Hi, a university telecoms lab wants to try out Ka-band links from low orbit. They've asked us for complete 6U CubeSats with solar panels that fold out after release, about two a year. They have a clean bench and hand tools but no test hall, so each group of units must be testable on the table before it's closed in.

It has to fit a standard 6U dispenser: 226.3 × 100 × 366 mm over four 8.5 mm square rails with 1 mm edge radii, nothing folded more than 6.5 mm outside the rail planes, and 12 kg at most. Count on 42 g on every part at launch, and -40 to +60 °C outside in orbit. Three independent breaks must keep the battery cut off until it has left the dispenser, plus one more for handling on the ground, and nothing may open in the first 30 minutes. We need 44 W from the panels in full sun, a 14.4 V battery, and a ten-minute pass with everything running on each orbit, in shadow too. It should make a quarter turn in 30 seconds. The command link is at 437 MHz and has to work while it tumbles; data comes down at 2.23 GHz. They also want pictures, and a magnetic field reading taken at least 50 mm clear of the body. Radios and payload units are bought in PC/104 cases, 95.9 × 90.2 mm.

On price, keep everything that isn't a bought unit under about €60,000 a satellite, hours included. Our shop and suppliers are the usual for small spacecraft: printing in plastic and metal, casting, moulding, machining, sheet work, composites, springs, grinding, plating, and circuit boards made and assembled.

**Design reasoning**

**What the dispenser and the launch decide**

The dispenser fixes the rails and leaves 6.5 mm outside them for everything that folds. At 42 g, a panel of about 0.34 kg pulls with 0.34 × 42 × 9.81 = 140 N. A group of units of 1.3 kg (9 kg over seven groups) pulls with 536 N. The first load sizes the panel ties, the second the structure.

**Three panels for 44 W**

An 80 × 40 mm cell gives 2.4 V × 0.5 A = 1.2 W, so 44 W takes 37 cells. Cells on the body lose: a wide face has 209.3 mm between its rails and holds five columns of four, or 24 W.

A panel hinged to each wide side carries 16 cells. A fifth column would need 209.2 mm and leave no strip for the ties. Two panels give 38 W, so a third folds onto one narrow side with seven cells. That makes 39 cells and 46.8 W. Folding a second leaf over each wide panel is the alternative, but the tie clamps already stand 5.9 mm out, and another 1.6 mm board does not fit.

The panels are white FR4 boards that carry their own tracks. When open, their cells look the same way as the hinge end; the two Ka-band horns look out of the other end.

**Springs instead of motors**

A motor and gearbox per panel would open it gently, but for one quarter turn in its life that is money and wiring. Each hinge has two torsion springs on its pins instead. With 0.7 mm wire and 18¼ turns of 3.8 mm mean diameter, a spring gives 10.4 N mm per radian. Four springs push a folded wide panel with 138 N mm and hold it open with 73. The reaction wheels ask under 1 N mm of it, so a flat heel on each hinge eye is the only stop, with no latch.

The cost is the blow, an estimated 2.8 N m on a wide panel. On heels 2.35 mm below the pin that is 1,190 N, shared by the two outer eyes: 65 MPa on each heel. Taken as a beam between the middles of its lugs, the outer pin sees about 580 MPa. The press fit in the lugs lowers this, but a slight bend is possible, so before release the soft stainless outer pins must give way to hardened ones (over 1,000 MPa).

A wide panel has four eyes in line. Only the outer two locate it; the inner pins are waisted to 2.0 mm and let their eyes float by 0.28 mm, so the two hinges need not line up exactly.

**Holding the panels down**

A line tied hard would slacken as it creeps. Each line therefore ends in a plunger on a 21 N/mm spring, which keeps 119 to 146 N in it over 1.3 mm of travel, 1 mm of it for creep. Two ties hold a wide panel with at least 238 N against 140. The upper one carries the larger share, an estimated 108 N with the pads' push, so its margin is only 11 N, within the error of the estimate: the share must be worked out, or the spring stiffened. The narrow panel, at about 0.14 kg, needs 58 N and has one tie, through a tab that reaches into the body. Ribs of 2 mm phenolic laminate stiffen the boards, and the wide panels also rest on lands and silicone pads.

Small heaters melt the lines at 145 °C, well above the 60 °C outside. Bought release devices at every tie would press on the price aim; these heaters are chips on the panels' and antennas' own boards, and only the magnetometer's line needs a small board for them.

**Two columns in an open frame**

Two PC/104 columns fit side by side, with a 12 mm way for leads between them and 8 mm behind each narrow cover. Each side frame is milled from one piece of 6061-T6 with its two rails, whose sliding faces are cut in one set-up. Bolted rails would be only as true as their joints.

Eight 6 mm rings join the frames. Seven carry a module each, and a module is fixed to one ring only. Clamped between two, its height would have to match their distance. Four 2.5 mm dowels take a ring's shear along the rails: 536 / 4 = 134 N each, or 27 MPa. Across the rails the one in a slot is idle, and its neighbour may carry 268 N. A group's centre lies about 40 mm off its ring, which tips another 536 × 40 / (2 × 73) = 147 N onto each dowel; the two together make 306 N, or 62 MPa, where soft stainless steel yields in shear at about 140. One frame locates a ring by a hole and a slot; the other's wider holes are filled with epoxy once the rails are square.

**A quarter turn in 30 seconds**

With the panels out, I take 0.2 kg m² for the worst axis. At 2 mN m the turn takes 2 × √(1.57 × 0.2 / 0.002) = 25 s and stores 25 mN m s. A 50 mm stainless flywheel with its magnets has 5.0 × 10⁻⁵ kg m² and stores 31 mN m s at 6,000 rpm.

The bought frameless motor gives 3.5 mN m at 0.5 A and then asks 4.4 + 5 = 9.4 V, of 12 V from an empty battery. Two 684 bearings carry each shaft. Making housing and flywheel ourselves, in place of buying three complete wheels, serves the price aim. Three torque rods unload the wheels.

**Antennas and a quiet magnetometer**

A single whip has blind directions. Four whips fed a quarter period apart are meant to cover a tumble. A quarter wave at 437 MHz is 172 mm; two whips reach 170 mm and two 148, each with its own match. They fold into the end face, where the two on a side cross. Each therefore has its own line, and the outer ones are burnt first.

Data goes down from a 46 mm brass patch on 3 mm of PTFE. The magnetometer swings out on a sprung rod until its near face is 64 mm outside the rail plane. Camera, star tracker, sun sensors and navigation antenna are bought. An acrylic plate is bonded to each wide cover.

**Battery and breaks**

Four cells in series give 14.4 V, and two in parallel bring it to 92 Wh. Everything together takes 7.1 A at 12 V, so a ten-minute pass uses 14 Wh. Three rail switches and a pull-pin switch each work a transistor of their own, all four in series. A plunger moves 1.9 mm and its switch trips after 0.8, which leaves 1.1 for play in the dispenser. A release heater needs two commands from the computer, one on each side.

**Two a year, so no tooling**

No mould or die pays for itself on two satellites. Covers, shelves and end plate are laser-cut aluminium sheet. Frames, rings, trays and hinge parts are milled, which asks for pockets open to a cutter and rounded inner corners. Hinge leaves are 7075-T6 for the blow. Flywheels, plungers and horns are turned; springs are coiled.

**Leads, assembly and service**

Each module is screwed to its ring, plugged and tested on the table. The modules go onto the dowels of one frame, and the second frame closes them in. Leads between modules are plugged from the narrow sides, where a hand still reaches. Top plate, antennas, covers and panels follow. A flat lead crosses each panel hinge in a loose bend. A socket in the top plate charges the battery with the satellite closed. Taking a module out later means lifting off a side frame and breaking the epoxy at half of that frame's dowels. Two eyes in the rail ends hang the satellite on the bench and come out before loading.

**Check against the brief**

Several points below are still open in the model that follows; the lab must answer on hot power before the panels, the narrow sides and the top plate are released.

- **Rails and length:** met, with 226.3 × 100 × 366 mm over 8.5 mm rails. Rounding only the outermost edge of each rail would leave its inner edges and ends sharp, so all edges of the sliding faces, rail ends included, are milled to 1 mm.
- **Folded envelope:** drawn with 6.4 mm at the hinge leaves and magnetometer, but not assured. Coatings use most of the last 0.1 mm and leave too little for tolerances, so these parts must sit deeper, and each satellite is gauged. Bow of the panels at 42 g is to be tested.
- **Mass:** 9 kg estimated against 12; to be weighed.
- **Launch at 42 g:** the dowels hold by the sum above, the upper ties not surely; the whole is to be tested.
- **44 W:** met at the cells' rating, missed when they are hot. At an estimated 2.05 V a cell they give 40 W. Is that enough for the lab? If not, seven more cells (46 × 1.025 = 47 W, the hot voltage still to be measured) need a fourth panel on the other narrow side. Star tracker and sun sensor would have to make room there, and the magnetometer would move to the free half of the top plate.
- **14.4 V and the pass in shadow:** met for one pass, with 14 of 92 Wh, but not shown for every orbit. The panels must refill it: about an hour of sun at 40 W gives 40 Wh, so use between passes has to stay under 26, losses included. That budget is still to be drawn up.
- **Quarter turn:** met by calculation, 25 s, as long as the wheel starts within 6 mN m s of rest.
- **Breaks:** three in flight and a fourth on the ground, but missed for at least the last 65 mm, as the plungers sit that far from the hinge end. They must move to the rail ends that the dispenser's pusher bears on, unless the lab's dispenser allows it.
- **30-minute wait:** to be tested with the computer's software.
- **Radio links:** to be tested.
- **Pictures:** met, by a camera behind a window in a wide cover.
- **Field reading:** met, 64 mm.
- **Temperature:** release at -40 and +60 °C is to be tested in vacuum. At -40 °C the cells need 0.13 × 50 = 6.5 of their heater's 8 W to stay at 10 °C; how hot the units get at +60 °C has to be calculated.
- **Table tests:** met, module by module.
- **Price:** not costed; parts and hours must be added up before release. Laser-cut and milled parts, springs, melted lines and our own wheels serve it.

The opening blow is the main weak spot. On the bench gravity adds to it, so panels must be counterweighted in opening tests.

design.py (build123d, millimetres) builds the pieces and their assembly, and ends with product, the parts list, where each made piece names the folder of its shop programs. Its other words: bodies: what moves as one, the first standing still; joins: how the copies of a body hold; joints: a tree, each at 0 in the pose drawn; stops: copies that meet at the end of a range; followers: pushed along until they touch; springs: their two ends; cables: drawn only; order: each copy with the way it comes from, and how far; show: about six seconds of the product at work; stands: false if it is held, hung or bolted down; mounted: what a wall, door or bench holds; yearly: how many are made in a year; spec: the ratings, loads, sizes and flows of such a product; drives: what moves each axis. Part 1 of 4:

FILE: design.py
"""6U communications CubeSat with three sprung solar wings, four whips, a magnetometer boom and three reaction wheels."""
from math import cos, dist, radians, sin, tan

from build123d import *


# ---------------------------------------------------------------- frame
WIDTH, DEPTH, HEIGHT = 226.3, 100, 366  # CubeSat Design Specification, 6U XL
RAIL, RAIL_ROUND = 8.5, 1  # CubeSat Design Specification rail
RAIL_X, RAIL_Y = WIDTH / 2 - RAIL, DEPTH / 2 - RAIL  # inner faces of the rails
RAIL_MID = WIDTH / 2 - RAIL / 2
COVER, WEB = 1, 3.5
WEB_FROM, BODY_TOP, WEB_CORNER = 15.5, 354, 3.2
WINDOW_X, WINDOW_Z, WINDOW_ROUND = (5, 98), (31, 336), 5.5
CROSSBAR, LUG_GAP = 8, (17, 83)
LEVELS = (26, 118, 167, 252, 341)  # middles of the stack rings
LEFT_LEVELS = [LEVELS[k] for k in (0, 1, 2, 4)]
RIGHT_LEVELS = [LEVELS[k] for k in (0, 1, 3, 4)]
RING_HIGH, RING_X, RING_Y = 6, (1, WIDTH / 2 - 3), DEPTH / 2 - COVER - WEB
RING_WINDOW, RING_WINDOW_AT, RING_WINDOW_ROUND = (84, 82), 56, 18
CHANNEL, SIDE_CHANNEL, CHANNEL_ROUND = (12, 68), (13, 62), 3.5  # harness ways
RING_SCREW_X, RING_DOWEL_X = (6, 93), (13, 86)
DOWEL, DOWEL_IN, DOWEL_SLIP = (2.5, 6), 3.5, 2.52  # ISO 2338, pressed into the rings and free in the frames
DOWEL_SLOT, DOWEL_LOOSE = 3.4, 2.8  # one frame locates a ring, by a hole and a slot; the other's wide holes are filled with epoxy once the rails are squared
RING_TAP, EYE_TAP = (6, 7.5), 7.5  # thread depths toward the frames, toward the narrow covers, and in the rail ends
GAP = 0.1
CLEAR = {2: 2.2, 2.5: 2.7, 3: 3.2}  # ISO 273, fine
PITCH = {2: 0.4, 2.5: 0.45, 3: 0.5}
SINK_D, SMALL_SINK_D = 5.6, 4.5  # ISO 10642 M2.5 and M2

# ---------------------------------------------------------------- covers
COVER_FROM, NARROW_FROM = 17, 13.5
COVER_SCREW_X, COVER_SCREW_Z = 101, (26, 117, 173, 195, 251, 341)
TIE_Z, TIE_HEAD, TIE_BORE, TIE_OPENING = (110, 260), (5.5, 2), 1.2, 8  # a folded wide wing is tied down to these two vented screws; ISO 4017 M3
TIE_GUIDE, TIE_PLAY, TIE_COLLAR, TIE_TAP, TIE_GUSSET = (5, 2.5), 0.1, (7, 1), 8, 20  # each stands in a sprung plunger
TIE_SPRING = dict(wire=1.6, outer=8.6, active_coils=8, free_length=26.2, fitted_length=20.5)  # 21 N/mm
TIE_WASHER = (9, 3.2, 0.8)  # ISO 7093 M3
MIDDLE_SCREW_Z = (287, 311, 335, 344)
VENT_D, VENT_X, VENT_Z = 3, 95, (101, 280, 336)
LINE_D, MIDDLE_VENT_Z = 2.5, 267
LEAD_D, LEAD_NOTCH = 4, (10, 2)  # ways for the leads of sensors, motors and the narrow wing
BUSH_BORE, BUSH_GRIP, BUSH_FLANGE = 2.8, 0.1, (5, 0.8)
CAMERA_AT, CAMERA_WINDOW = (-50, 257), (26, 30)
CLEAR_PLATE, CLEAR_PLATE_Z = (102, 104, 2), 166
TAB_OPENING, TAB_Z = (22, 43), 251.5
GNSS_Z, GNSS_PLATE, GNSS_DOME, GNSS_SCREW, GNSS_PLUG = 306, (53, 53, 2.5), (42, 1.5), 22, (5, 5)
TRACKER_OPENING, TRACKER_Z = 32, 199
SUN_AT, SUN_SIZE, SUN_SCREW = (-28, 160), (22, 22, 6), 8
SIDE_COLLAR = (7, 2.7, 2.5)  # under the left cover's screws
TOP_Z, TOP_PLATE, TOP_LIP, TOP_TAP = 352, 3, 200, 5.8  # the top plate lies on the frames' edges
TOP_SCREW_X = (33, 84)
SERVICE_AT, JACKPOST = (88, -18), (3.2, 4.8, 5)  # across flats, height, stud
SERVICE_FLANGE, SERVICE_BODY, SERVICE_SHELL, SERVICE_HOLES = (7.87, 23.75, 2.36), (6.86, 13.97, 5.1), (6.4, 14, 4.95), 18.16  # MIL-DTL-83513 micro-D socket, 15 ways
EYE_WIRE, EYE_BORE, EYE_SHANK = 2.6, 6, (6.4, 1.6)

# ---------------------------------------------------------------- stacks
STACK_X = 54
STACK_SIZE, STACK_ROUND = (95.9, 90.2), 3  # PC/104
STACK_HOLES = [(42.86, -40), (42.86, 40), (-42.86, -36.2), (-42.86, 37.5)]  # PC/104, seen from above
WAIST, RECESS = 40.5, (62, 70)  # half length between the harness recesses; their widths, inboard and outboard
SHELF, BOARD = 3, 1.6
TRAY_HIGH, TRAY_FLOOR, TRAY_LEDGE = 17, 1.5, 4
TRAY_POCKET, TRAY_LUG, TRAY_WINDOWS = (77, 86), 9, (58, 66)
CARD, CARD_ROUND, CARD_SCREW = (76, 85), 4, (33.5, 38.5)
CARD_HOLES = [(i * CARD_SCREW[0], j * CARD_SCREW[1]) for i in (-1, 1) for j in (-1, 1)]
IN, OUT = -1, 1  # a lead that leaves its module is plugged outboard, behind a narrow cover; one within a module inboard, on the bench
NANO, PICO, MULTI, SMP = "Nano-Fit", "PicoBlade", "micro-D", "coaxial"
NANO_PITCH, NANO_PEG, NANO_PEG_IN = 2.5, 1.7, 3.8  # Molex Nano-Fit: a peg under either end of its row, so far from the board's edge
SOCKETS = {  # edge, place and family of each board's sockets, and a Nano-Fit's contacts in a row
    "solar": {"out": (OUT, -18, NANO, 2), "front": (OUT, -9, NANO, 3), "narrow": (OUT, 0.5, NANO, 3), "rear": (OUT, 10, NANO, 3), "release": (OUT, 21, PICO)},
    "power": {"payload": (OUT, -27, NANO, 2), "radios": (OUT, -14, NANO, 4), "attitude": (OUT, 6, NANO, 3), "battery": (OUT, 24.5, NANO, 5), "computer": (IN, -16, NANO, 4), "navigation": (IN, 16, PICO)},
    "computer": {"service": (OUT, -19.5, PICO), "cover": (OUT, -4.5, PICO), "whips": (OUT, 11.8, PICO), "wings": (OUT, 21, PICO), "bus": (IN, -16, NANO, 4), "tracker": (IN, 0, PICO)},
    "attitude": {"sun": (OUT, -28.5, PICO), "wheel z": (OUT, -18, PICO), "bus": (OUT, -6, NANO, 3), "torquer z": (OUT, 1.8, PICO), "wheel x": (OUT, 11, PICO), "wheel y": (OUT, 26, PICO), "torquers": (IN, 10, PICO)},
    "battery": {"out": (OUT, -24.5, NANO, 5), "service": (OUT, -12.5, PICO), "switches": (OUT, 5, PICO), "solar": (OUT, 18, NANO, 2), "minus": (IN, -24, NANO, 3), "sense": (IN, 0, PICO), "plus": (IN, 24, NANO, 2)},
}
UNITS = {  # bought PC/104 units: name as sold, height, grams, and each socket's edge, place, family and rise from the middle
    "S-band transmitter": ("S-band transmitter 14.4 V 10 W, cased PC/104", 20, 250, {"antenna": (OUT, -4, SMP), "bus": (IN, 0, MULTI)}),
    "UHF radio": ("UHF transceiver 5 V 3 W, cased PC/104", 16, 170, {"bus": (OUT, -14, MULTI), "antenna": (OUT, 17.5, SMP), "onward": (IN, 0, MULTI)}),
    "Payload supply": ("isolated payload DC converter, 10 to 18 V in, 12 V 40 W out, cased PC/104", 27, 330, {"bus": (OUT, -24, MULTI, -6), "radio": (OUT, 17.5, MULTI, 6), "digital": (OUT, 24.5, MULTI, -6)}),
    "Navigation receiver": ("GNSS receiver 5 V 1 W, cased PC/104", 16, 150, {"antenna": (OUT, 32, SMP), "bus": (IN, 16, MULTI)}),
    "Ka converter": ("Ka-band up and down converter 12 V 6 W, milled PC/104 case", 33, 480,
                     {"send IF": (OUT, 10, SMP), "receive IF": (OUT, -11.5, SMP), "send": (IN, 20, SMP), "receive": (IN, -20, SMP), "supply": (IN, 5, MULTI)}),
    "Ka amplifier": ("Ka-band power and low-noise amplifier 12 V 14 W with two round waveguide ports, milled PC/104 case", 27, 400,
                     {"bus": (OUT, 17.5, MULTI), "send": (IN, 20, SMP), "receive": (IN, -20, SMP), "supply": (IN, 5, MULTI)}),
    "Payload computer": ("payload computer with mass memory 12 V 3 W, cased PC/104", 20, 250, {"bus": (OUT, -24.5, MULTI), "camera": (OUT, 24.5, MULTI), "modem": (IN, -10, MULTI)}),
    "Modem": ("software-defined modem 12 V 5 W, cased PC/104", 28, 370, {"send IF": (OUT, -10, SMP), "receive IF": (OUT, 11.5, SMP), "computer": (IN, -10, MULTI)}),
}
UNIT_BAY, UNIT_SOCKET, UNIT_SEAM, SUPPLY_SINK = (7, 10), 3, 2, (6.5, 10)  # the sockets stand in a bay; the payload supply's corner holes are counterbored
PLUG_FLANGE, PLUG_BODY, PLUG_SHELL, PLUG_HOLES, PLUG_TAP = (19.94, 7.82, 2.36), (10.16, 6.86, 5.1), (8.5, 4.7), 14.35, 4.5  # MIL-DTL-83513 micro-D, 9 ways
COAX_BORE, COAX_BODY, PLUG_LONG = 3.2, 5, PLUG_FLANGE[2] + PLUG_BODY[2]  # MIL-STD-348 SMP, pushed on
HORN_AT, HORN_LONG, HORN_THROAT, HORN_MOUTH, HORN_WALL = (16, 17.5), 40, 10, 36, 1
HORN_FLANGE, HORN_PILOT, HORN_PLAY, HORN_NECK, HORN_SCREW, HORN_TAP = (46, 3), (14, 1.5), 0.03, (13, 9), 21, 4.5
TRACKER_BODY, TRACKER_AT, TRACKER_BARREL, TRACKER_LENS, TRACKER_FEET = (52, 50, 50), -6, (31, 30), (24, 19, 3), 19
CAMERA_BODY, CAMERA_Y, CAMERA_LENS, CAMERA_FEET = (32, 30, 34), 30, (19, 12, 3), 10
TORQUER_LONG, TORQUER_COIL, TORQUER_BLOCK = 66, 10, (12, 6)
TORQUER_AT = {"x": (-7, 0), "y": (33, 0), "z": (28, 35)}

# ---------------------------------------------------------------- battery
CELL_D, CELL_LONG, CELL_CAP, CELL_PITCH, CELL_HOLE = 18.4, 65, (6.6, 1.2), 20, 18.6  # IEC 18650
BOX_HIGH, BOX_FLOOR, BOX_POCKET, BOX_ROUND, BOX_NOTCH = 50, 3, (72.6, 84), 8.5, (58, 4)
HOLDER, HOLDER_X, HOLDER_NOTCH = (83.6, 46.8, 5), 22, (12, 3)
LINK, LINK_WINDOW, LINK_THICK, TERMINAL = 30, 12, 0.3, (10, 36)
PAD, HEATER = (66, 36, 5), (40, 76, CELL_PITCH - CELL_D)  # the foam pads are squeezed to 3.5; through them, the holders and the leads the pack loses 0.13 W/K: 5.7 W hold it at 10 C in a body at -34
PACK_Z = BOX_FLOOR + HOLDER[1] / 2

# ---------------------------------------------------------------- reaction wheels
CASE, CASE_HIGH, CASE_FLOOR, CASE_BORE, CASE_ROUND = 56, 20.5, 2.5, 52, 3
CASE_SCREW, CASE_FEET, CASE_TAP, CASE_LEAD_Z = 23.5, (18, (5, 15.5)), 5.8, 5.5
BEARING, BEARING_SPLIT = (4, 9, 4), (5.6, 5.9)  # ISO 15, 684
BEARING_SEAT, LIP_D, LIP, PRELOAD, BEARING_SPACER = 9.02, 7.5, 0.8, (8.8, 7, 0.4), (5.4, 4.1, 3)
CAP_FLANGE, CAP_HIGH, CAP_BORE, CAP_PLAY, CAP_RECESS, CAP_SCREW, CAP_TAP = (18.6, 1.6), 3.4, 6.5, 0.05, 19, 6.7, 4.1
LOWER_BEARING = CAP_HIGH + PRELOAD[2]  # the preload runs from the cap through wave washer, both bearings and their spacer to the lip
UPPER_BEARING = LOWER_BEARING + BEARING[2] + BEARING_SPACER[2]
LIP_Z = UPPER_BEARING + BEARING[2]
BOSS_D, BOSS_TOP, SHOULDER_D, STATOR_Z = 12.96, LIP_Z + LIP, 17.6, 8
STATOR, STATOR_TEETH, WINDING, HALL_BOARD = (31, 13, 5), 9, (28, 18, 2), (38, 1)
MAGNET_RING, MAGNET_POLES = (37.96, 31.8, 6.6), 12
FLYWHEEL_D, FLYWHEEL_Z, FLYWHEEL_HIGH, FLYWHEEL_WEB, FLYWHEEL_BORES = 50, 7.2, 12.3, 3, (38, 35, 4)
SHAFT_COLLAR, SHAFT_SEAT, SHAFT_TAP, SHAFT_SHORT = 5.4, 4.03, 5.5, 0.1
WHEEL_AT = {"x": (18.5, -3), "y": (-10, 21), "z": (-10, -8.5)}
LEAD_IN = 0.3

# ---------------------------------------------------------------- wing hinges: x along the pin, y outward, z up
HINGE_Z, HINGE_LONG, HINGE_X, HINGE_SCREW, HINGE_SCREW_UP = 20, 82, 56.5, 36.5, 6
HINGE_SEAT = 2  # below the rails' faces
BASE_BACK, BASE_FACE, BASE_SPAN = -4.9, -2.7, (-4.5, 9.8)
KNUCKLE, KNUCKLE_ROUND, LUG, EYE, EYE_X, SIDE_PLAY = 2.4, 2, 3, 4, 35.5, 0.5
PIN_D, PIN_LONG, PIN_PRESS, PIN_RUN = 2.5, 28, 2.48, 2.55
PIN_WAIST = (2, EYE + 0.4)  # under a wide wing's inner eyes: they float by 0.28, and the wing turns on its outer two
THRUST_WASHER = (4.4, 2.6, 0.3)
SPRING_OUT, SPRING_PAD = 2.25, (62, 6)  # outer radius of the coils; the pad for their fixed legs, length and start
LEAF_Z, LEAF_BAR, LEAF_REACH, LEAF_SCREW, LEAF_ROUND = (-3.5, -1.2), (2.9, 6), 9.3, 6.3, 1.1
LEAF_LOBES, LEG_SLOT = [(0, 6), (15.5, 7), (32.25, 12.5)], 2.4
LEAF_NUT, LEAF_NUT_PILOT, LEAF_NUT_HOLE = (4.35, 1.5), (2.8, 1.4), 3  # M2 solder nut on the wing's back
SPRING_X = (-29.1, 15.4)
WING_SPRING = dict(wire=0.7, radius=SPRING_OUT - 0.35, wrap=18 * 360 + 90, pitch=0.75, legs=(9, 8))
WING_PRELOAD = 100

# ---------------------------------------------------------------- wings: y from the hinge axis
SOLAR_CELL, CROP = (40, 80, 0.3), 13.5
CELL_TAB, CELL_TAB_AT = (1.3, 3, 0.1), (-24, 0, 24)  # a cell's back is its plus; its minus leaves the front by three tabs over the straight edge
WING_ROOT, WING_ROUND = 3, 1
WIDE, WIDE_TIP, WIDE_FIRST, STRIP, ROW_GAP, COLUMN_GAP = 202, 336, 10, 19, 1.5, 2.3
WIDE_HOLES, SMALL_D, WIDE_CLAMPS = [(-97, 175), (-97, 293)], 2, [(0, 130), (0, 290)]
STRING_TAB, STRING_TAB_IN = (10, 3.5, 0.3), (2, 2.75)  # at the cut corner of a row's last cell; its middle from the cell's side and end
NARROW, NARROW_TIP, NARROW_FIRST, NARROW_GAP, TIP_NOTCH = 82, 325, 15, 11, (6, 7)
TIP_STUD_AT, GAP_Y, GAP_HOLE_X, GAP_NOTCH = (20, 319.5), 143.5, 28, (3, 6)
WIDE_STUD, NARROW_STUD, STUD_PLAY, STUD_FLANGE, STUD_PROUD = (7, 5), (6, 4), 0.1, 0.5, 0.2  # head and hole
TAB_PROFILE, TAB_THICK, TAB_EYE = [(18, 0), (18, 3), (7, 19), (4, 19), (4, 24)], 12, (2.5, 20)
TAB_GROOVE, TAB_GROOVE_ROUND = (7.5, 1.5), 1.6  # the tie line's way out under the tab's foot; its eyelet holds the line down on the heaters
TAB_SEAT, TAB_SEAT_ROUND, TAB_SEAT_SCREW, TAB_POCKET = (6.8, 16, 18), 4, 5, 8.5
TIE_HOLE, WIDE_LACING, NARROW_LACING, NARROW_CLAMPING = 1.5, (7, -10), (30.6, 1.3), (36.5, 4.5)  # holes of the tie lines, from the stud or the tab
EYELET_HOLE, EYELET_FLANGE, EYELET_ROUND = 3, (4, 0.5), 0.7  # a wing's line turns only on polished ceramic
TIE_NUT, TIE_NUT_PILOT, TIE_NUT_HOLE, CLAMP_SCREW, CLAMP_NIP = (6, 0.5), (4.2, 1.4), 4.4, (6, 0.8, 2.5), 0.5  # M3; the screw's head squeezes the line's end on the nut, and stands no higher than the line
RIB, RIB_ROUND, RIB_X, RIB_END, NARROW_RIB = 2, 3.2, (84, 96), 332, (30, (30, 212))  # on the wings' backs
CROSS_RIBS, SPINE_X = [(54, 92), (210, 264)], (4, 14)
TIE_WINDOWS, TIE_WINDOW_ROUND, REST_LAND, REST_LAND_AT = [(11, (-15, -5)), (5, (-10, 5))], 1.6, 5, (8, -1.5)  # folded, the wing is drawn down on two lands beside each tie
EDGE_PAD, EDGE_PAD_X, EDGE_PAD_Y = (8, 3.5), 78, (147, 326)  # folded, they press 1 on the cover, over a bar of the frame
WING_SOCKET = (8, 11, 1)  # mouth of the socket on the wing's back

# ---------------------------------------------------------------- antenna module
STANDOFF, STANDOFF_AF, STANDOFF_STUD = 10, 5, 6
ANTENNA_TOP = LEVELS[0] - RING_HIGH / 2 - STANDOFF
ANTENNA_FRAME, END_PLATE = 8, 1.5
ANTENNA_Z = ANTENNA_TOP - BOARD - ANTENNA_FRAME
END_SIZE, END_NOTCH, END_CLEAR = (224, 99), (144, 42.5), 0.25
END_RELIEF = (10, 0.7)  # keeps the plate 1 from the live posts
END_SCREW_OUT, END_SCREW_IN = (101, 24), (9.5, 26)
END_SCREWS = [(i * END_SCREW_OUT[0], j * END_SCREW_OUT[1]) for i in (-1, 1) for j in (-1, 1)] + [(-END_SCREW_IN[0], j * END_SCREW_IN[1]) for j in (-1, 1)]
APERTURE_D, APERTURE_X = 16, -55
PATCH_X, PATCH_BASE, PATCH_ROUND, PATCH, PATCH_CROP, PATCH_THICK, PATCH_SCREW = 60, (64, 61), 2, 46, 6, 0.5, (28.5, 27)
PATCH_PTFE, PATCH_SLEEVE, PATCH_FEED, FEED_PIN = 3, 4, -6.5, (1, 5.5)  # on PTFE the patch's two modes lie at 2.18 and 2.27 GHz: circular at 2.23
PATCH_Z = ANTENNA_Z - BOARD
PATCH_SCREWS = [(i * PATCH_SCREW[0], j * PATCH_SCREW[1]) for i in (-1, 1) for j in (-1, 1)]
ANTENNA_BOARD, ANTENNA_BODY = (219, 97), (220, 79)  # the inner whips fold against the frame's long edges
ANTENNA_WINDOWS = [(-54, 78, 58), (10.5, 27, 44), (PATCH_X, 48, 46)]  # middle, length, width
ANTENNA_SOCKETS = {"release": (8, 20), "feed": (14, 0)}
WHIP_LOOPS = {"outer": (0, 31.5, 45.5), "inner": (22, 29.5, 42)}  # x, and y of both holes; the paths of a side's two whips cross, so each has a loop and heaters of its own, burnt in this order
WHIP_NOTCH, WHIP_LEDGE = (6.4, 2.5), (9, 46, 1.9)  # each loop runs through a notch, and draws its whip in to its stop and up under a ledge on either side
WHIP_X, WHIP_D, WHIP_Z, WHIP_REACH = 92, 2, 8, {"long": 170, "short": 148}
WHIP_KINDS = {1: (44, 38), -1: (40.5, 45)}  # by hand of the spring: y of the pivot, angle from x
WHIPS = [(1, 0, "short"), (1, 180, "long"), (-1, 0, "long"), (-1, 180, "short")]  # hand, turn about z, length
POST_D, POST_FLANGE, POST_LONG, POST_TAP = 3.96, (7, 0.6), 7.1, 4.7
HUB_WIDE, HUB_BORE, HUB_EYE, HUB_HIGH, HUB_ARM, HUB_SOCKET, HUB_CHANNEL = 8, 4, 2.8, 6.9, (3.1, 11), (2.05, 6), (5.4, 1.1)
HUB_CONTACT, CONTACT_Z, CONTACT_TIP, CONTACT_PLAY = 1.2, 1.35, 0.7, 0.05  # a sprung gold pin carries the signal from post to hub
HUB_Z = ANTENNA_TOP - BOARD - POST_LONG
WHIP_SPRING = dict(wire=0.4, radius=2.5, pitch=0.45, legs=(8.5, 9))
WHIP_PRELOAD, WHIP_SPRING_Z = 85, HUB_Z + HUB_EYE + 0.3  # 2.9 N mm open and 7.8 folded, against the contact's drag of 1.1
CORNER_PAD, HUB_RELIEF, WHIP_SLOT = (12, 3.5), 4.6, (2.2, 9.5, 4.5)

# ---------------------------------------------------------------- magnetometer boom, in a hinge's coordinates
BOOM_AT, BOOM_D, BOOM_HEAD, BOOM_HEAD_FROM = (-5, 48), 2.5, (16, 24, 7), 61
BOOM_BASE, BOOM_ROOT, BOOM_WINDOW, BOOM_BAR = (14, 59), 11.5, 8, 6
BOOM_HUB, BOOM_SOCKET, BOOM_PIN, BOOM_LINE = 10, (2.55, 6), 18, 53
BOOM_SPRING, BOOM_SPRING_X = dict(wire=0.4, radius=SPRING_OUT - 0.2, wrap=8 * 360 + 90, pitch=0.45, legs=(9, 8)), 5.9
BOOM_PRELOAD, BOOM_LEAD_X = 85, -10.5  # the lead leaves the cover on the axis of the hinge

# ---------------------------------------------------------------- the boom's release board and the switches
RELEASE, RELEASE_LINE, RELEASE_SCREWS, RELEASE_SOCKET, RELEASE_SPACER = (11, 46), 19, (5, -14), -20, (4.5, 2)
SWITCH, SWITCH_BELOW, SWITCH_PITCH, SWITCH_HOLE = (12.8, 6.5, 5.8), 1.5, 6.5, 2
BUTTON_X, BUTTON_D, BUTTON_FREE, BUTTON_TRAVEL, SWITCH_LEGS, SWITCH_LEG = -1.5, 1.6, 7.2, 2.1, (-5.08, 0, 5.08), (0.5, 3.5, 1.2)  # the legs: common, normally open, normally closed
BUTTON_PROUD, BUTTON_AT = 1.9, 107.2  # also a plunger's stroke: the switch trips after 0.8 of it, which leaves 1.1 for the dispenser's play
BRACKET, BRACKET_WALL, BRACKET_SCREW, BRACKET_TAP, BRACKET_PIN, BRACKET_PIN_HOLE = (29, 9), 2, 11.5, 4.7, (2, 6), 2.05
PLUNGER_Z, PLUNGER_HOLE, PLUNGER_SEAT, PLUNGER_COLLAR, PLUNGER_PLAY = 65, 4, 5.6, 2, 0.1
PULL_PIN_AT, PULL_PIN_HEAD, PULL_PIN_RELIEF, PULL_PIN_EYE = (28, 18), (8, 7), (2.3, 1.1), 2
CLINCH_D, CLINCH_LONG, CLINCH_HOLE = 4.2, 6, 4.17  # M3 self-clinching standoff; its hexagon head lies flush in the plate

BELOW, ABOVE = (Align.CENTER, Align.CENTER, Align.MAX), (Align.CENTER, Align.CENTER, Align.MIN)
SIDES = (-1, 1)


# ================================================================ features that many pieces share
def drill(d, depth):
    """A hole down from each active location."""
    Cylinder(d / 2, depth, align=BELOW, mode=Mode.SUBTRACT)


def tap(d, depth):
    """A blind thread, with its core hole two pitches deeper."""
    drill(d, depth)
    drill(d - PITCH[d], depth + 2 * PITCH[d])


def holes(d, places):
    with Locations(*places):
        Circle(d / 2, mode=Mode.SUBTRACT)


def span(x, y, radius=0.0, mode=Mode.ADD):
    """A rectangle between two x and two y."""
    with Locations(((x[0] + x[1]) / 2, (y[0] + y[1]) / 2)):
        size = abs(x[1] - x[0]), abs(y[1] - y[0])
        RectangleRounded(*size, radius, mode=mode) if radius else Rectangle(*size, mode=mode)


def corners(x, y):
    return [(i * x, j * y) for i in SIDES for j in SIDES]


def facing(at, normal):
    return Plane(origin=at, z_dir=normal).location


def rail_notches(clear):
    with Locations(*corners(RAIL_X - clear + RAIL, RAIL_Y - clear + RAIL)):
        RectangleRounded(2 * RAIL, 2 * RAIL, 0.6, mode=Mode.SUBTRACT)


def stack_outline():
    """The PC/104 outline with its screw holes and a harness recess at either end."""
    with BuildSketch() as outline:
        RectangleRounded(*STACK_SIZE, STACK_ROUND)
        for side, wide in zip(SIDES, RECESS):
            span((side * WAIST, side * STACK_SIZE[0]), (-wide / 2, wide / 2), WINDOW_ROUND, Mode.SUBTRACT)
        holes(CLEAR[3], STACK_HOLES)
    return outline.sketch


def turned(profile):
    """A solid of revolution about z from (radius, z) points."""
    with BuildPart() as piece:
        with BuildSketch(Plane.XZ):
            Polygon(*profile, align=None)
        revolve(axis=Axis.Z)
    return piece.part


def make_sleeve(outside, bore, long):
    with BuildPart() as sleeve:
        with BuildSketch():
            Circle(outside / 2)
            Circle(bore / 2, mode=Mode.SUBTRACT)
        extrude(amount=long)
    return sleeve.part


def torsion_spring(wire, radius, wrap, pitch, legs, hand=1):
    rise, out = pitch * wrap / 360, radians(wrap)
    with BuildPart() as spring:
        with BuildSketch(Plane.XY.offset(-wire / 2)):
            Circle(radius + wire / 2)
            Circle(radius - wire / 2, mode=Mode.SUBTRACT)
        extrude(amount=rise + wire)
        ends = [((hand * radius, 0, 0), (0, -1, 0)), ((hand * radius * cos(out), radius * sin(out), rise), (-hand * sin(out), cos(out), 0))]
        for (at, way), long in zip(ends, legs):
            with BuildSketch(Plane(origin=at, z_dir=way)):
                Circle(wire / 2 - 0.005)
            extrude(amount=long)
    return spring.part


def coil_length(spring):
    return spring["pitch"] * spring["wrap"] / 360


# ================================================================ structure
COVER_SCREWS = [(i * COVER_SCREW_X, z) for i in SIDES for z in COVER_SCREW_Z] + [(0, z) for z in MIDDLE_SCREW_Z]
TIE_SCREWS, TIE_SEAT = [(0, z) for z in TIE_Z], COVER + WEB - TIE_GUIDE[1]
DOWEL_HOLES, DOWEL_SLOTS = ([(-x, z) for z in LEVELS] for x in RING_DOWEL_X)
LOOSE_DOWELS = [(x, z) for x in RING_DOWEL_X for z in LEVELS]
FRAME_TOP_SCREWS = [(i * x, TOP_Z, -COVER - WEB / 2) for i in SIDES for x in TOP_SCREW_X]
FRAME_HINGE_SCREWS = [(i * HINGE_X + j * HINGE_SCREW, LEVELS[0]) for i in SIDES for j in SIDES]
FRAME_BRACKET_SCREWS = [(i * BUTTON_AT, PLUNGER_Z + j * BRACKET_SCREW) for i in SIDES for j in SIDES]
FRAME_PLUNGERS = [(i * RAIL_MID, PLUNGER_Z) for i in SIDES]
SEAT_X = (HINGE_X - HINGE_LONG / 2 - 0.5, HINGE_X + HINGE_LONG / 2 + 0.5)


def ring_screws(side, levels):
    """The lowest ring shares its outer screw with the hinge."""
    return [(side * x, z) for z in levels for x in RING_SCREW_X if z != LEVELS[0] or x == RING_SCREW_X[0]]


def rail(side):
    """All edges of its two sliding faces are rounded, those at the ends included."""
    with BuildPart() as bar:
        with BuildSketch():
            span((side * RAIL_X, side * WIDTH / 2), (0, HEIGHT))
        extrude(amount=-RAIL)
        fillet([e for e in bar.edges() if e.center().Z > -GAP or abs(e.center().X) > WIDTH / 2 - GAP], RAIL_ROUND)
    return bar.part


def make_side_frame():
    """Lies flat: y runs along the rails, whose outer faces are z = 0."""
    bars = [WINDOW_Z[0] - CROSSBAR / 2, *LEVELS[1:4], WINDOW_Z[1] + CROSSBAR / 2]
    with BuildPart() as frame:
        with BuildSketch(Plane.XY.offset(-COVER)) as web:
            span((-WIDTH / 2 + 1, WIDTH / 2 - 1), (RAIL, HEIGHT - RAIL))
            for side in SIDES:
                for low, high in zip(bars, bars[1:]):
                    span([side * x for x in WINDOW_X], (low + CROSSBAR / 2, high - CROSSBAR / 2), mode=Mode.SUBTRACT)
            nooks = [(v.X, v.Y) for v in web.vertices() if abs(v.X) < RAIL_X]
            gussets = [at for at in nooks if any(dist(at, tie) < CROSSBAR for tie in TIE_SCREWS)]
            for places, radius in ((gussets, TIE_GUSSET), (set(nooks) - set(gussets), WINDOW_ROUND)):
                fillet([v for v in web.vertices() if any(dist((v.X, v.Y), at) < GAP for at in places)], radius)
            for ends in ((-RAIL, WEB_FROM), (TOP_Z, HEIGHT + RAIL)):
                span((-RAIL_X, RAIL_X), ends, WEB_CORNER, Mode.SUBTRACT)
            for side in SIDES:
                span([side * x for x in LUG_GAP], (LEVELS[3] - CROSSBAR, LEVELS[3] + CROSSBAR), mode=Mode.SUBTRACT)  # clears the camera
            with Locations(*DOWEL_SLOTS):
                SlotOverall(DOWEL_SLOT, DOWEL_SLIP, mode=Mode.SUBTRACT)
        extrude(amount=-WEB)
        for side in SIDES:
            add(rail(side))
        with BuildSketch():
            for side in SIDES:
                span([side * x for x in SEAT_X], (0, WINDOW_Z[0] + 2 * WINDOW_ROUND))
        extrude(amount=-HINGE_SEAT, mode=Mode.SUBTRACT)
        with Locations(*[(x, z, -COVER) for side in SIDES for x, z in ring_screws(side, LEVELS)]):
            drill(CLEAR[2.5], RAIL)
            Cone(0, SINK_D / 2, SINK_D / 2, align=BELOW, mode=Mode.SUBTRACT)
        for d, places in ((2.5, COVER_SCREWS), (TIE_GUIDE[0], TIE_SCREWS), (DOWEL_SLIP, DOWEL_HOLES), (DOWEL_LOOSE, LOOSE_DOWELS), (CLEAR[2.5], FRAME_HINGE_SCREWS),
                          (LINE_D, [(0, MIDDLE_VENT_Z)]), (PLUNGER_HOLE, FRAME_PLUNGERS)):
            with Locations(*places):
                drill(d, RAIL)
        with Locations(*TIE_SCREWS):
            drill(TIE_OPENING, TIE_SEAT)
        with Locations(*[facing(at, (0, 1, 0)) for at in FRAME_TOP_SCREWS]):
            tap(2, TOP_TAP)
        with Locations(*[facing((x, z, -RAIL), (0, 0, -1)) for x, z in FRAME_PLUNGERS]):
            drill(PLUNGER_SEAT, BUTTON_PROUD + PLUNGER_COLLAR)
        with Locations(*[facing((x, z, -RAIL), (0, 0, -1)) for x, z in FRAME_BRACKET_SCREWS]):
            tap(2, BRACKET_TAP)
        with Locations(*[facing((side * RAIL_MID, HEIGHT, -RAIL / 2), (0, 1, 0)) for side in SIDES]):
            tap(3, EYE_TAP)
    return frame.part


RING_SIDE_HOLES = (RING_SCREW_X[0], HINGE_X - HINGE_SCREW, RING_SCREW_X[1])
RING_STANDOFFS = [(x, j * y) for x, y in (END_SCREW_OUT, END_SCREW_IN) for j in SIDES]
RING_DOWELS = [facing((x, side * RING_Y, 0), (0, side, 0)) for side in SIDES for x in RING_DOWEL_X]


def make_stack_ring():
    """x is counted from the satellite's middle."""
    with BuildPart() as ring:
        with BuildSketch():
            span(RING_X, (-RING_Y, RING_Y))
            with Locations((RING_WINDOW_AT, 0)):
                RectangleRounded(*RING_WINDOW, RING_WINDOW_ROUND, mode=Mode.SUBTRACT)
            RectangleRounded(*CHANNEL, CHANNEL_ROUND, mode=Mode.SUBTRACT)
            with Locations((RING_X[1], 0)):
                RectangleRounded(*SIDE_CHANNEL, CHANNEL_ROUND, mode=Mode.SUBTRACT)
            for side in SIDES:  # room for the rails, with a relief for their corners
                span((RAIL_X - 2 * GAP, WIDTH), (side * (RAIL_Y - 2 * GAP), side * DEPTH), mode=Mode.SUBTRACT)
                holes(3.4, [(RAIL_X + 0.7, side * (RAIL_Y + 0.7))])
            holes(3, [(STACK_X + x, y) for x, y in STACK_HOLES])
            holes(2.5, RING_STANDOFFS)
        extrude(amount=RING_HIGH / 2, both=True)
        with Locations(*[facing((x, side * RING_Y, 0), (0, side, 0)) for x in RING_SIDE_HOLES for side in SIDES]):
            tap(2.5, RING_TAP[0])
        with Locations(*[facing((RING_X[1], side * HINGE_SCREW, 0), (1, 0, 0)) for side in SIDES]):
            tap(2.5, RING_TAP[1])
        with Locations(*RING_DOWELS):
            drill(PIN_PRESS, DOWEL_IN + 1)
    return ring.part


def wide_cover(window):
    with BuildPart() as cover:
        with BuildSketch():
            span((-RAIL_X + GAP, RAIL_X - GAP), (COVER_FROM, BODY_TOP), 0.5)
            for side in SIDES:
                span([side * x for x in SEAT_X], (0, HINGE_Z + BASE_SPAN[1] + 0.5), 0.5, Mode.SUBTRACT)
            holes(CLEAR[2.5], COVER_SCREWS)
            holes(TIE_OPENING, TIE_SCREWS)
            holes(VENT_D, [(i * VENT_X, z) for i in SIDES for z in VENT_Z])
            holes(LINE_D, [(0, MIDDLE_VENT_Z)])
            if window:
                with Locations(CAMERA_AT):
                    RectangleRounded(*CAMERA_WINDOW, 0.5, mode=Mode.SUBTRACT)
        extrude(amount=COVER)
    return cover.part


def make_front_cover():
    return wide_cover(window=True)


def make_rear_cover():
    return wide_cover(window=False)


LEFT_SCREWS = [(i * HINGE_SCREW, z) for z in LEFT_LEVELS[2:] for i in SIDES]
RIGHT_SCREWS = [(i * HINGE_SCREW, z) for z in RIGHT_LEVELS for i in SIDES]
BOOM_RELEASE_Z = BOOM_AT[1] + BOOM_LINE - RELEASE_LINE
BOOM_SCREWS = [BOOM_RELEASE_Z + y - BOOM_AT[1] for y in RELEASE_SCREWS]
BOOM_LEAD = (BOOM_AT[0] - BOOM_LEAD_X, BOOM_AT[1])


def make_left_cover():
    with BuildPart() as cover:
        with BuildSketch():
            span((-RAIL_Y + 2 * GAP, RAIL_Y - 2 * GAP), (NARROW_FROM, BODY_TOP), 0.5)
            holes(CLEAR[2.5], LEFT_SCREWS + [(i * HINGE_SCREW, LEVELS[0]) for i in SIDES])
            with Locations((-WING_SOCKET[0], NARROW_FROM)):
                RectangleRounded(LEAD_NOTCH[0], 2 * LEAD_NOTCH[1], 1, mode=Mode.SUBTRACT)
            with Locations((0, TAB_Z)):
                RectangleRounded(*TAB_OPENING, 0.5, mode=Mode.SUBTRACT)
            holes(CLEAR[2], [(x, GNSS_Z + z) for x, z in corners(GNSS_SCREW, GNSS_SCREW)])
            holes(GNSS_PLUG[0] + 1, [(0, GNSS_Z)])
        extrude(amount=COVER)
    return cover.part


def make_right_cover():
    with BuildPart() as cover:
        with BuildSketch():
            span((-RAIL_Y + 2 * GAP, RAIL_Y - 2 * GAP), (NARROW_FROM, BODY_TOP), 0.5)
            holes(CLEAR[2.5], RIGHT_SCREWS)
            holes(TRACKER_OPENING, [(0, TRACKER_Z)])
            holes(CLEAR[2], [(SUN_AT[0] + i * SUN_SCREW, SUN_AT[1] + i * SUN_SCREW) for i in SIDES] + [(BOOM_AT[0], BOOM_AT[1] + z) for z in BOOM_SCREWS])
            holes(LEAD_D, [SUN_AT, BOOM_LEAD])
            holes(LINE_D, [(BOOM_AT[0], BOOM_AT[1] + BOOM_LINE)])
        extrude(amount=COVER)
    return cover.part


def make_clear_plate():
    with BuildPart() as plate:
        with BuildSketch():
            RectangleRounded(*CLEAR_PLATE[:2], 1)
        extrude(amount=CLEAR_PLATE[2])
    return plate.part


TOP_SCREWS = [at for x in TOP_SCREW_X for at in corners(x, RING_Y + WEB / 2)]
HORN_PLACES = [(side * HORN_AT[0], side * HORN_AT[1]) for side in SIDES]
JACKPOSTS = [(SERVICE_AT[0], SERVICE_AT[1] + j * SERVICE_HOLES / 2) for j in SIDES]
TOP_TAPS = [(PULL_PIN_AT[0], PULL_PIN_AT[1] + j * BRACKET_SCREW) for j in SIDES] + JACKPOSTS


def make_top_plate():
    with BuildPart() as plate:
        with BuildSketch():
            Rectangle(2 * (RING_X[1] - 2 * GAP), 2 * (RING_Y - 2 * GAP))
            RectangleRounded(TOP_LIP, 2 * (RING_Y + WEB - 2 * GAP), 1)
            rail_notches(END_CLEAR)
            with Locations(*[(x, y + (WEB if y > 0 else -WEB) / 2) for x, y in TOP_SCREWS]):  # open slots, so that the rings alone space the frames
                SlotOverall(WEB + CLEAR[2] + 4 * GAP, CLEAR[2] + 2 * GAP, rotation=90, mode=Mode.SUBTRACT)
            holes(HORN_MOUTH + 2 * HORN_WALL + 1, [(STACK_X + x, y) for x, y in HORN_PLACES])
            with Locations(SERVICE_AT):
                RectangleRounded(SERVICE_BODY[0] + 0.4, SERVICE_BODY[1] + 0.4, 0.5, mode=Mode.SUBTRACT)
            holes(2, TOP_TAPS)
            holes(CLINCH_HOLE, [PULL_PIN_AT])
        extrude(amount=TOP_PLATE)
    return plate.part


# ================================================================ wings
# The springs give a wide wing 138 N mm folded and 73 open; it meets its stop with 0.17 J and 2.8 N m.
# Each line is drawn with a winding key until its plunger has lifted 1, and clamped. The spring then keeps 119 to 146 N in it, whatever slips or creeps, so that the wing never leaves its lands;
# the line breaks at 900 N, and at 360 in the knot behind its tie screw: 2.5 times the most that the spring gives.
LUGS = [side * EYE_X + j * (EYE / 2 + SIDE_PLAY + LUG / 2) for side in SIDES for j in SIDES]
LEAF_SCREWS = [(x, LEAF_SCREW) for x in (-EYE_X, 0, EYE_X)]
WING_BACK = LEAF_Z[1] + BOARD
HINGE_Y, HINGE_OUT = DEPTH / 2 - HINGE_SEAT - BASE_BACK, RING_X[1] + COVER - BASE_BACK
WING_GAP = HINGE_Y - WING_BACK - DEPTH / 2  # between a cover and a folded wide wing
TIE_LIFT = round(TIE_SEAT + WING_GAP - STUD_PROUD - TIE_COLLAR[1] - TIE_HEAD[1], 2)


def lug_section():
    """A fork lug, seen along the pin."""
    with BuildSketch(Plane.YZ) as section:
        span((BASE_FACE, KNUCKLE), (-KNUCKLE, KNUCKLE))
        fillet(section.vertices().group_by(Axis.X)[-1], KNUCKLE_ROUND)
        Circle(PIN_PRESS / 2, mode=Mode.SUBTRACT)
    return section.sketch


def make_hinge_base():
    with BuildPart() as base:
        with BuildSketch(Plane.XZ.offset(-BASE_BACK)):
            span((-HINGE_LONG / 2, HINGE_LONG / 2), BASE_SPAN, 1)
        extrude(amount=BASE_BACK - BASE_FACE)
        with BuildSketch(Plane.XZ.offset(-BASE_FACE)):
            span((-SPRING_PAD[0] / 2, SPRING_PAD[0] / 2), (SPRING_PAD[1], BASE_SPAN[1]))
        extrude(amount=BASE_FACE + SPRING_OUT)
        for x in LUGS:
            extrude(Pos(x, 0, 0) * lug_section(), amount=LUG / 2, both=True)
        with Locations(*[facing((side * HINGE_SCREW, BASE_FACE, HINGE_SCREW_UP), (0, 1, 0)) for side in SIDES]):
            drill(CLEAR[2.5], RAIL)
            Cone(0, SINK_D / 2, SINK_D / 2, align=BELOW, mode=Mode.SUBTRACT)
    return base.part


def eye_section():
    """The part of an eye above the leaf; the flat heel below it lands on the base and stops the hinge."""
    with BuildSketch(Plane.YZ) as section:
        span((-KNUCKLE, KNUCKLE), (LEAF_Z[1], KNUCKLE))
        fillet(section.vertices().group_by(Axis.Y)[-1], KNUCKLE_ROUND)
    return section.sketch


def make_hinge_leaf():
    with BuildPart() as leaf:
        with BuildSketch(Plane.XY.offset(LEAF_Z[0])) as plan:
            span((-HINGE_LONG / 2, HINGE_LONG / 2), LEAF_BAR)
            for side in SIDES:
                span((side * EYE_X - EYE / 2, side * EYE_X + EYE / 2), (BASE_FACE, LEAF_BAR[1]))
                for x, long in LEAF_LOBES:
                    span((side * x - long / 2, side * x + long / 2), (LEAF_BAR[0], LEAF_REACH))
            fillet([v for v in plan.vertices() if v.Y > 0 and abs(v.X) < HINGE_LONG / 2 - GAP], LEAF_ROUND)
            holes(CLEAR[2], LEAF_SCREWS)
        extrude(amount=LEAF_Z[1] - LEAF_Z[0])
        for side in SIDES:
            extrude(Pos(side * EYE_X, 0, 0) * eye_section(), amount=EYE / 2, both=True)
        with Locations(*[(x + coil_length(WING_SPRING), LEAF_BAR[1], -SPRING_OUT) for x in SPRING_X]):
            Box(LEG_SLOT, LEAF_REACH, KNUCKLE, align=ABOVE, mode=Mode.SUBTRACT)  # seats of the springs' legs
        with Locations(*[facing((x, y, LEAF_Z[0]), (0, 0, -1)) for x, y in LEAF_SCREWS]):
            Cone(0, SMALL_SINK_D / 2, SMALL_SINK_D / 2, align=BELOW, mode=Mode.SUBTRACT)
        Cylinder(PIN_RUN / 2, HINGE_LONG, rotation=(0, 90, 0), mode=Mode.SUBTRACT)
    return leaf.part


WAIST_FROM = HINGE_LONG / 2 - EYE_X - PIN_WAIST[1] / 2


def make_inner_hinge_pin():
    with BuildPart() as pin:
        add(make_rod(PIN_D, PIN_LONG))
        with Locations((0, 0, WAIST_FROM)):
            add(make_sleeve(2 * PIN_D, *PIN_WAIST), mode=Mode.SUBTRACT)
    return pin.part


def make_wing_spring():
    return torsion_spring(**WING_SPRING)


# middle of each cell and its turn; unturned, a cell is cropped toward +x
WIDE_CELLS = [(side * (STRIP / 2 + SOLAR_CELL[0] / 2 + k * (SOLAR_CELL[0] + COLUMN_GAP)), WIDE_FIRST + SOLAR_CELL[1] / 2 + row * (SOLAR_CELL[1] + ROW_GAP), 180 * (1 - row % 2))
              for row in range(4) for side, k in ((-1, 1), (-1, 0), (1, 0), (1, 1))]
NARROW_CELLS = [(0, NARROW_FIRST + SOLAR_CELL[0] / 2 + k * (SOLAR_CELL[0] + ROW_GAP) + (k > 2) * (NARROW_GAP - ROW_GAP), -90) for k in range(7)]
WIDE_SCREWS = [(side * HINGE_X + x, y) for side in SIDES for x, y in LEAF_SCREWS]
WIDE_STUDS = [(0, z - HINGE_Z) for z in TIE_Z]
TIP_STUDS = [(side * TIP_STUD_AT[0], TIP_STUD_AT[1]) for side in SIDES]
TAB_Y = TAB_Z - HINGE_Z
WIDE_LACES = [[(side * WIDE_LACING[0], y + WIDE_LACING[1]) for side in SIDES] for _, y in WIDE_STUDS]
NARROW_LACE, NARROW_CLAMP = ((x, TAB_Y + y) for x, y in (NARROW_LACING, NARROW_CLAMPING))
REST_LANDS = [(side * REST_LAND_AT[0], y + REST_LAND_AT[1]) for _, y in WIDE_STUDS for side in SIDES]
EDGE_PADS = [(side * EDGE_PAD_X, y) for side in SIDES for y in EDGE_PAD_Y]

def string_tabs():
    """Each pair of cells ends in a tab at a cut corner: toward the root in the first and third rows, toward the tip in the others."""
    tabs = []
    for k, (x, y, turn) in enumerate(WIDE_CELLS):
        cut = round(cos(radians(turn)))
        if k % 2 == (cut > 0):
            tabs.append((x + cut * (SOLAR_CELL[0] / 2 - STRING_TAB_IN[0]), y + cut * (SOLAR_CELL[1] / 2 - STRING_TAB_IN[1])))
    return tabs


STRING_TABS = string_tabs()


def make_wide_wing():
    with BuildPart() as wing:
        with BuildSketch():
            span((-WIDE / 2, WIDE / 2), (WING_ROOT, WIDE_TIP), WING_ROUND)
            holes(LEAF_NUT_HOLE, WIDE_SCREWS)
            holes(WIDE_STUD[1], WIDE_STUDS)
            holes(VENT_D, WIDE_HOLES)
            holes(TIE_NUT_HOLE, WIDE_CLAMPS)
            holes(EYELET_HOLE, [hole for pair in WIDE_LACES for hole in pair])
        extrude(amount=BOARD)
    return wing.part


def make_narrow_wing():
    with BuildPart() as wing:
        with BuildSketch() as plan:
            span((-NARROW / 2, NARROW / 2), (WING_ROOT, NARROW_TIP))
            for side in SIDES:
                span((side * (NARROW / 2 - TIP_NOTCH[0]), side * NARROW), (NARROW_TIP - TIP_NOTCH[1], NARROW_TIP + 1), mode=Mode.SUBTRACT)
                span((side * (NARROW / 2 - GAP_NOTCH[0]), side * NARROW), (GAP_Y - GAP_NOTCH[1] / 2, GAP_Y + GAP_NOTCH[1] / 2), mode=Mode.SUBTRACT)
            fillet(plan.vertices(), WING_ROUND)
            holes(LEAF_NUT_HOLE, LEAF_SCREWS)
            holes(NARROW_STUD[1], TIP_STUDS)
            holes(VENT_D, [(GAP_HOLE_X, GAP_Y)])
            holes(SMALL_D, [(0, GAP_Y), (0, TIP_STUD_AT[1])])
            holes(EYELET_HOLE, [NARROW_LACE])
            holes(TIE_NUT_HOLE, [NARROW_CLAMP])
        extrude(amount=BOARD)
    return wing.part


def make_wide_rib():
    """Bonded to a wide wing's back; it leaves room for the clear plate, the ties and the cover's screw heads."""
    with BuildPart() as rib:
        with BuildSketch() as plan:
            for ends in CROSS_RIBS:
                span((-RIB_X[1], RIB_X[1]), ends)
            for side in SIDES:
                span([side * x for x in RIB_X], (CROSS_RIBS[0][0], RIB_END))
                span([side * x for x in SPINE_X], (CROSS_RIBS[1][0], RIB_END))
            fillet(plan.vertices(), RIB_ROUND)
            for _, y in WIDE_STUDS:
                for half, ends in TIE_WINDOWS:
                    span((-half, half), [y + end for end in ends], TIE_WINDOW_ROUND, Mode.SUBTRACT)
        extrude(amount=RIB)
        with Locations(*REST_LANDS):
            Cylinder(REST_LAND / 2, WING_GAP, align=ABOVE)
    return rib.part


def make_narrow_rib():
    with BuildPart() as rib:
        with BuildSketch():
            span((-NARROW_RIB[0] / 2, NARROW_RIB[0] / 2), NARROW_RIB[1], RIB_ROUND)
            holes(SMALL_D, [(0, GAP_Y)])
        extrude(amount=RIB)
    return rib.part


def make_string_tab():
    with BuildPart() as tab:
        with BuildSketch():
            RectangleRounded(*STRING_TAB[:2], 0.5)
        extrude(amount=STRING_TAB[2])
    return tab.part


def make_solder_nut(thread, body, high, pilot, deep):
    return turned([(thread / 2, -deep), (pilot / 2, -deep), (pilot / 2, 0), (body / 2, 0), (body / 2, high), (thread / 2, high)])


def make_solar_cell():
    x, y = SOLAR_CELL[0] / 2, SOLAR_CELL[1] / 2
    with BuildPart() as cell:
        with BuildSketch():
            Polygon((-x, -y), (x - CROP, -y), (x, CROP - y), (x, y - CROP), (x - CROP, y), (-x, y), align=None)
        extrude(amount=-SOLAR_CELL[2])
        with Locations(*[(-x - CELL_TAB[0] / 2, along) for along in CELL_TAB_AT]):
            Box(*CELL_TAB, align=BELOW)
    return cell.part


BUTTON_HEAD = (4.7, 1.4)  # ISO 7380 M2.5
TIP_STUD = (*NARROW_STUD, -BASE_BACK - WING_BACK)
REST_SHANK, REST_LONG = (WIDE_STUD[1] - STUD_PLAY) / 2, BOARD + STUD_PROUD
REST_OUTSIDE = [(REST_SHANK - LEAD_IN, REST_LONG), (REST_SHANK, REST_LONG - LEAD_IN), (REST_SHANK, 0), (WIDE_STUD[0] / 2, 0), (WIDE_STUD[0] / 2, -STUD_FLANGE)]


def stud_profile(head, hole, high):
    spigot = (hole - STUD_PLAY) / 2
    return [(0, -BOARD), (spigot - LEAD_IN, -BOARD), (spigot, LEAD_IN - BOARD), (spigot, 0), (head / 2, 0), (head / 2, high), (0, high)]


def make_rest_stud():
    """Its flange spreads the tie line's pull on the wing's face, its bore takes an eyelet, and its end stops the tie screw."""
    return turned([(EYELET_HOLE / 2, REST_LONG), *REST_OUTSIDE, (EYELET_HOLE / 2, -STUD_FLANGE)])


def make_eyelet():
    shank, (flange, thick) = (EYELET_HOLE - STUD_PLAY / 2) / 2, EYELET_FLANGE
    with BuildPart() as eyelet:
        with BuildSketch(Plane.XZ) as section:
            Polygon((TIE_BORE / 2, -thick), (flange / 2, -thick), (flange / 2, 0), (shank, 0), (shank, BOARD), (TIE_BORE / 2, BOARD), align=None)
            fillet(section.vertices().group_by(Axis.X)[0], EYELET_ROUND)
        revolve(axis=Axis.Z)
    return eyelet.part


TIE_STEM, TIE_TAIL = (TIE_GUIDE[0] - TIE_PLAY) / 2, -TIE_GUIDE[1] - TIE_SPRING["fitted_length"]
TIE_PROFILE = [(0, TIE_TAIL), (TIE_STEM - LEAD_IN, TIE_TAIL), (TIE_STEM, TIE_TAIL + LEAD_IN), (TIE_STEM, 0), (TIE_COLLAR[0] / 2, 0), (TIE_COLLAR[0] / 2, TIE_COLLAR[1]), (0, TIE_COLLAR[1])]


def make_tie_plunger():
    """The spring on its stem draws its collar down on z = 0; the tie line's knot lies in the thread under the tie screw."""
    with BuildPart() as plunger:
        add(turned(TIE_PROFILE))
        with Locations((0, 0, TIE_COLLAR[1]), facing((0, 0, TIE_TAIL), (0, 0, -1))):
            tap(3, TIE_TAP)
    return plunger.part


def make_tie_spring():
    return make_sleeve(TIE_SPRING["outer"], TIE_SPRING["outer"] - 2 * TIE_SPRING["wire"], TIE_SPRING["fitted_length"])


def make_tip_stud():
    return turned(stud_profile(*TIP_STUD))


def make_hold_down_tab():
    """Stands on the back of the narrow wing, reaches through the left cover, and lands on its seat, over the tie screw."""
    with BuildPart() as tab:
        with BuildSketch(Plane.YZ):
            Polygon(*TAB_PROFILE, *[(-y, z) for y, z in TAB_PROFILE[::-1]], align=None)
            holes(TAB_EYE[0], [(0, TAB_EYE[1])])
            span((-TAB_GROOVE[0] / 2, TAB_GROOVE[0] / 2), (-TAB_GROOVE[0], TAB_GROOVE[1]), TAB_GROOVE_ROUND, Mode.SUBTRACT)
        extrude(amount=TAB_THICK / 2, both=True)
        Cylinder(EYELET_HOLE / 2, TAB_HIGH, align=ABOVE, mode=Mode.SUBTRACT)
    return tab.part


TAB_HIGH = TAB_PROFILE[-1][1]
TAB_SEAT_X = HINGE_OUT - WING_BACK - TAB_HIGH - TAB_SEAT[0] / 2 - STACK_X  # on the camera shelf
TAB_SEAT_UP = TAB_Z - CAMERA_AT[1] + CAMERA_BODY[2] / 2


def make_tab_seat():
    thick, wide, high = TAB_SEAT
    with BuildPart() as seat:
        with BuildSketch(Plane.YZ) as face:
            span((-wide / 2, wide / 2), (0, high))
            fillet(face.vertices().group_by(Axis.Y)[-1], TAB_SEAT_ROUND)
            holes(TIE_GUIDE[0], [(0, TAB_SEAT_UP)])
        extrude(amount=thick / 2, both=True)
        with Locations(facing((thick / 2, 0, TAB_SEAT_UP), (1, 0, 0))):
            drill(TAB_POCKET, thick - TIE_GUIDE[1])
        with Locations(*[facing((0, side * TAB_SEAT_SCREW, 0), (0, 0, -1)) for side in SIDES]):
            tap(2.5, CASE_TAP)
    return seat.part


# ================================================================ antenna module
def whip_pivot(hand, turn):
    return Rot(0, 0, turn) * Pos(hand * WHIP_X, WHIP_KINDS[hand][0], 0)


def whip_spring(hand):
    return dict(WHIP_SPRING, wrap=8 * 360 - 90 + WHIP_KINDS[hand][1], hand=hand)


WHIP_POSTS = [tuple(whip_pivot(hand, turn).position)[:2] for hand, turn, _ in WHIPS]
LOOP_PLACES = [(side, *loop) for loop in WHIP_LOOPS.values() for side in SIDES]
LEDGE_X = (WHIP_LOOPS["outer"][0] - WHIP_LEDGE[0], WHIP_LOOPS["inner"][0] + WHIP_LEDGE[0])
END_SUN_SCREWS = [(APERTURE_X - i * SUN_SCREW, i * SUN_SCREW) for i in SIDES]


def make_end_plate():
    with BuildPart() as plate:
        with BuildSketch():
            Rectangle(*END_SIZE)
            rail_notches(END_CLEAR)
            for side in SIDES:
                span((-END_NOTCH[0] / 2, END_NOTCH[0] / 2), (side * END_NOTCH[1], side * DEPTH), 1, Mode.SUBTRACT)
            with Locations((PATCH_X, 0)):
                RectangleRounded(PATCH_BASE[0] + 2, PATCH_BASE[1] + 2, 2, mode=Mode.SUBTRACT)
            holes(APERTURE_D, [(APERTURE_X, 0)])
            holes(CLEAR[2.5], END_SCREWS)
        extrude(amount=END_PLATE)
        with Locations(*[(x, y, END_PLATE) for x, y in WHIP_POSTS]):
            drill(*END_RELIEF)
    return plate.part


def whip_corner(hand):
    """A corner of the antenna frame about its pivot: one wall stops the hub open, the other folded."""
    y, angle = WHIP_KINDS[hand]
    half, along, far = HUB_WIDE / 2, Vector(cos(radians(angle)), sin(radians(angle))), 3 * HUB_ARM[1]
    wall = Vector(along.Y, -along.X) * half
    sweep_of_hub = [wall, wall + along * far, (-far, far), (-far, -half + (far - CORNER_PAD[0]) * tan(radians(20))), (-CORNER_PAD[0], -half), (0, -half)]
    with BuildSketch() as pad:
        span((-hand * CORNER_PAD[0], hand * (RAIL_X - END_CLEAR - WHIP_X)), (-2 * half, CORNER_PAD[1]))
    with BuildSketch() as room:
        Polygon(*[(hand * Vector(p).X, Vector(p).Y) for p in sweep_of_hub[::hand]], align=None)
        Circle(HUB_RELIEF)
    return pad.sketch, room.sketch


def make_antenna_frame():
    with BuildPart() as frame:
        with BuildSketch():
            RectangleRounded(*ANTENNA_BODY, 1)
            for hand, turn, _ in WHIPS:
                pad, room = whip_corner(hand)
                add(whip_pivot(hand, turn) * pad)
                add(whip_pivot(hand, turn) * room, mode=Mode.SUBTRACT)
            for x, long, wide in ANTENNA_WINDOWS:
                span((x - long / 2, x + long / 2), (-wide / 2, wide / 2), WINDOW_ROUND, Mode.SUBTRACT)
            holes(CLEAR[2.5], END_SCREWS)
            holes(2.5, [(PATCH_X + x, y) for x, y in PATCH_SCREWS])
        extrude(amount=ANTENNA_FRAME)
        with BuildSketch(Plane.XY.offset(ANTENNA_FRAME)):
            for side in SIDES:
                span(LEDGE_X, (side * (ANTENNA_BODY[1] / 2 - 2), side * WHIP_LEDGE[1]), 1)
        extrude(amount=-WHIP_LEDGE[2])
        with BuildSketch():
            for side, x, inboard, _ in LOOP_PLACES:
                with Locations((x, side * DEPTH / 2)):
                    SlotOverall(DEPTH - 2 * (inboard - WHIP_NOTCH[1]), WHIP_NOTCH[0], rotation=90)
        extrude(amount=ANTENNA_FRAME, mode=Mode.SUBTRACT)
        with BuildSketch(), Locations((PATCH_X, 0)):  # seat of the patch board
            RectangleRounded(PATCH_BASE[0] + 4 * GAP, PATCH_BASE[1] + 4 * GAP, PATCH_ROUND)
        extrude(amount=PATCH_PTFE, mode=Mode.SUBTRACT)
        with BuildSketch(Plane.XY.offset(ANTENNA_FRAME)):  # seats of the springs' fixed legs
            for hand, turn, _ in WHIPS:
                with Locations(whip_pivot(hand, turn) * Pos(hand * (HUB_CHANNEL[0] - WHIP_SLOT[0]) / 2, -WHIP_SLOT[1] / 2)):
                    SlotOverall(WHIP_SLOT[1] + 1, WHIP_SLOT[0], rotation=90)
        extrude(amount=-WHIP_SLOT[2], mode=Mode.SUBTRACT)
    return frame.part
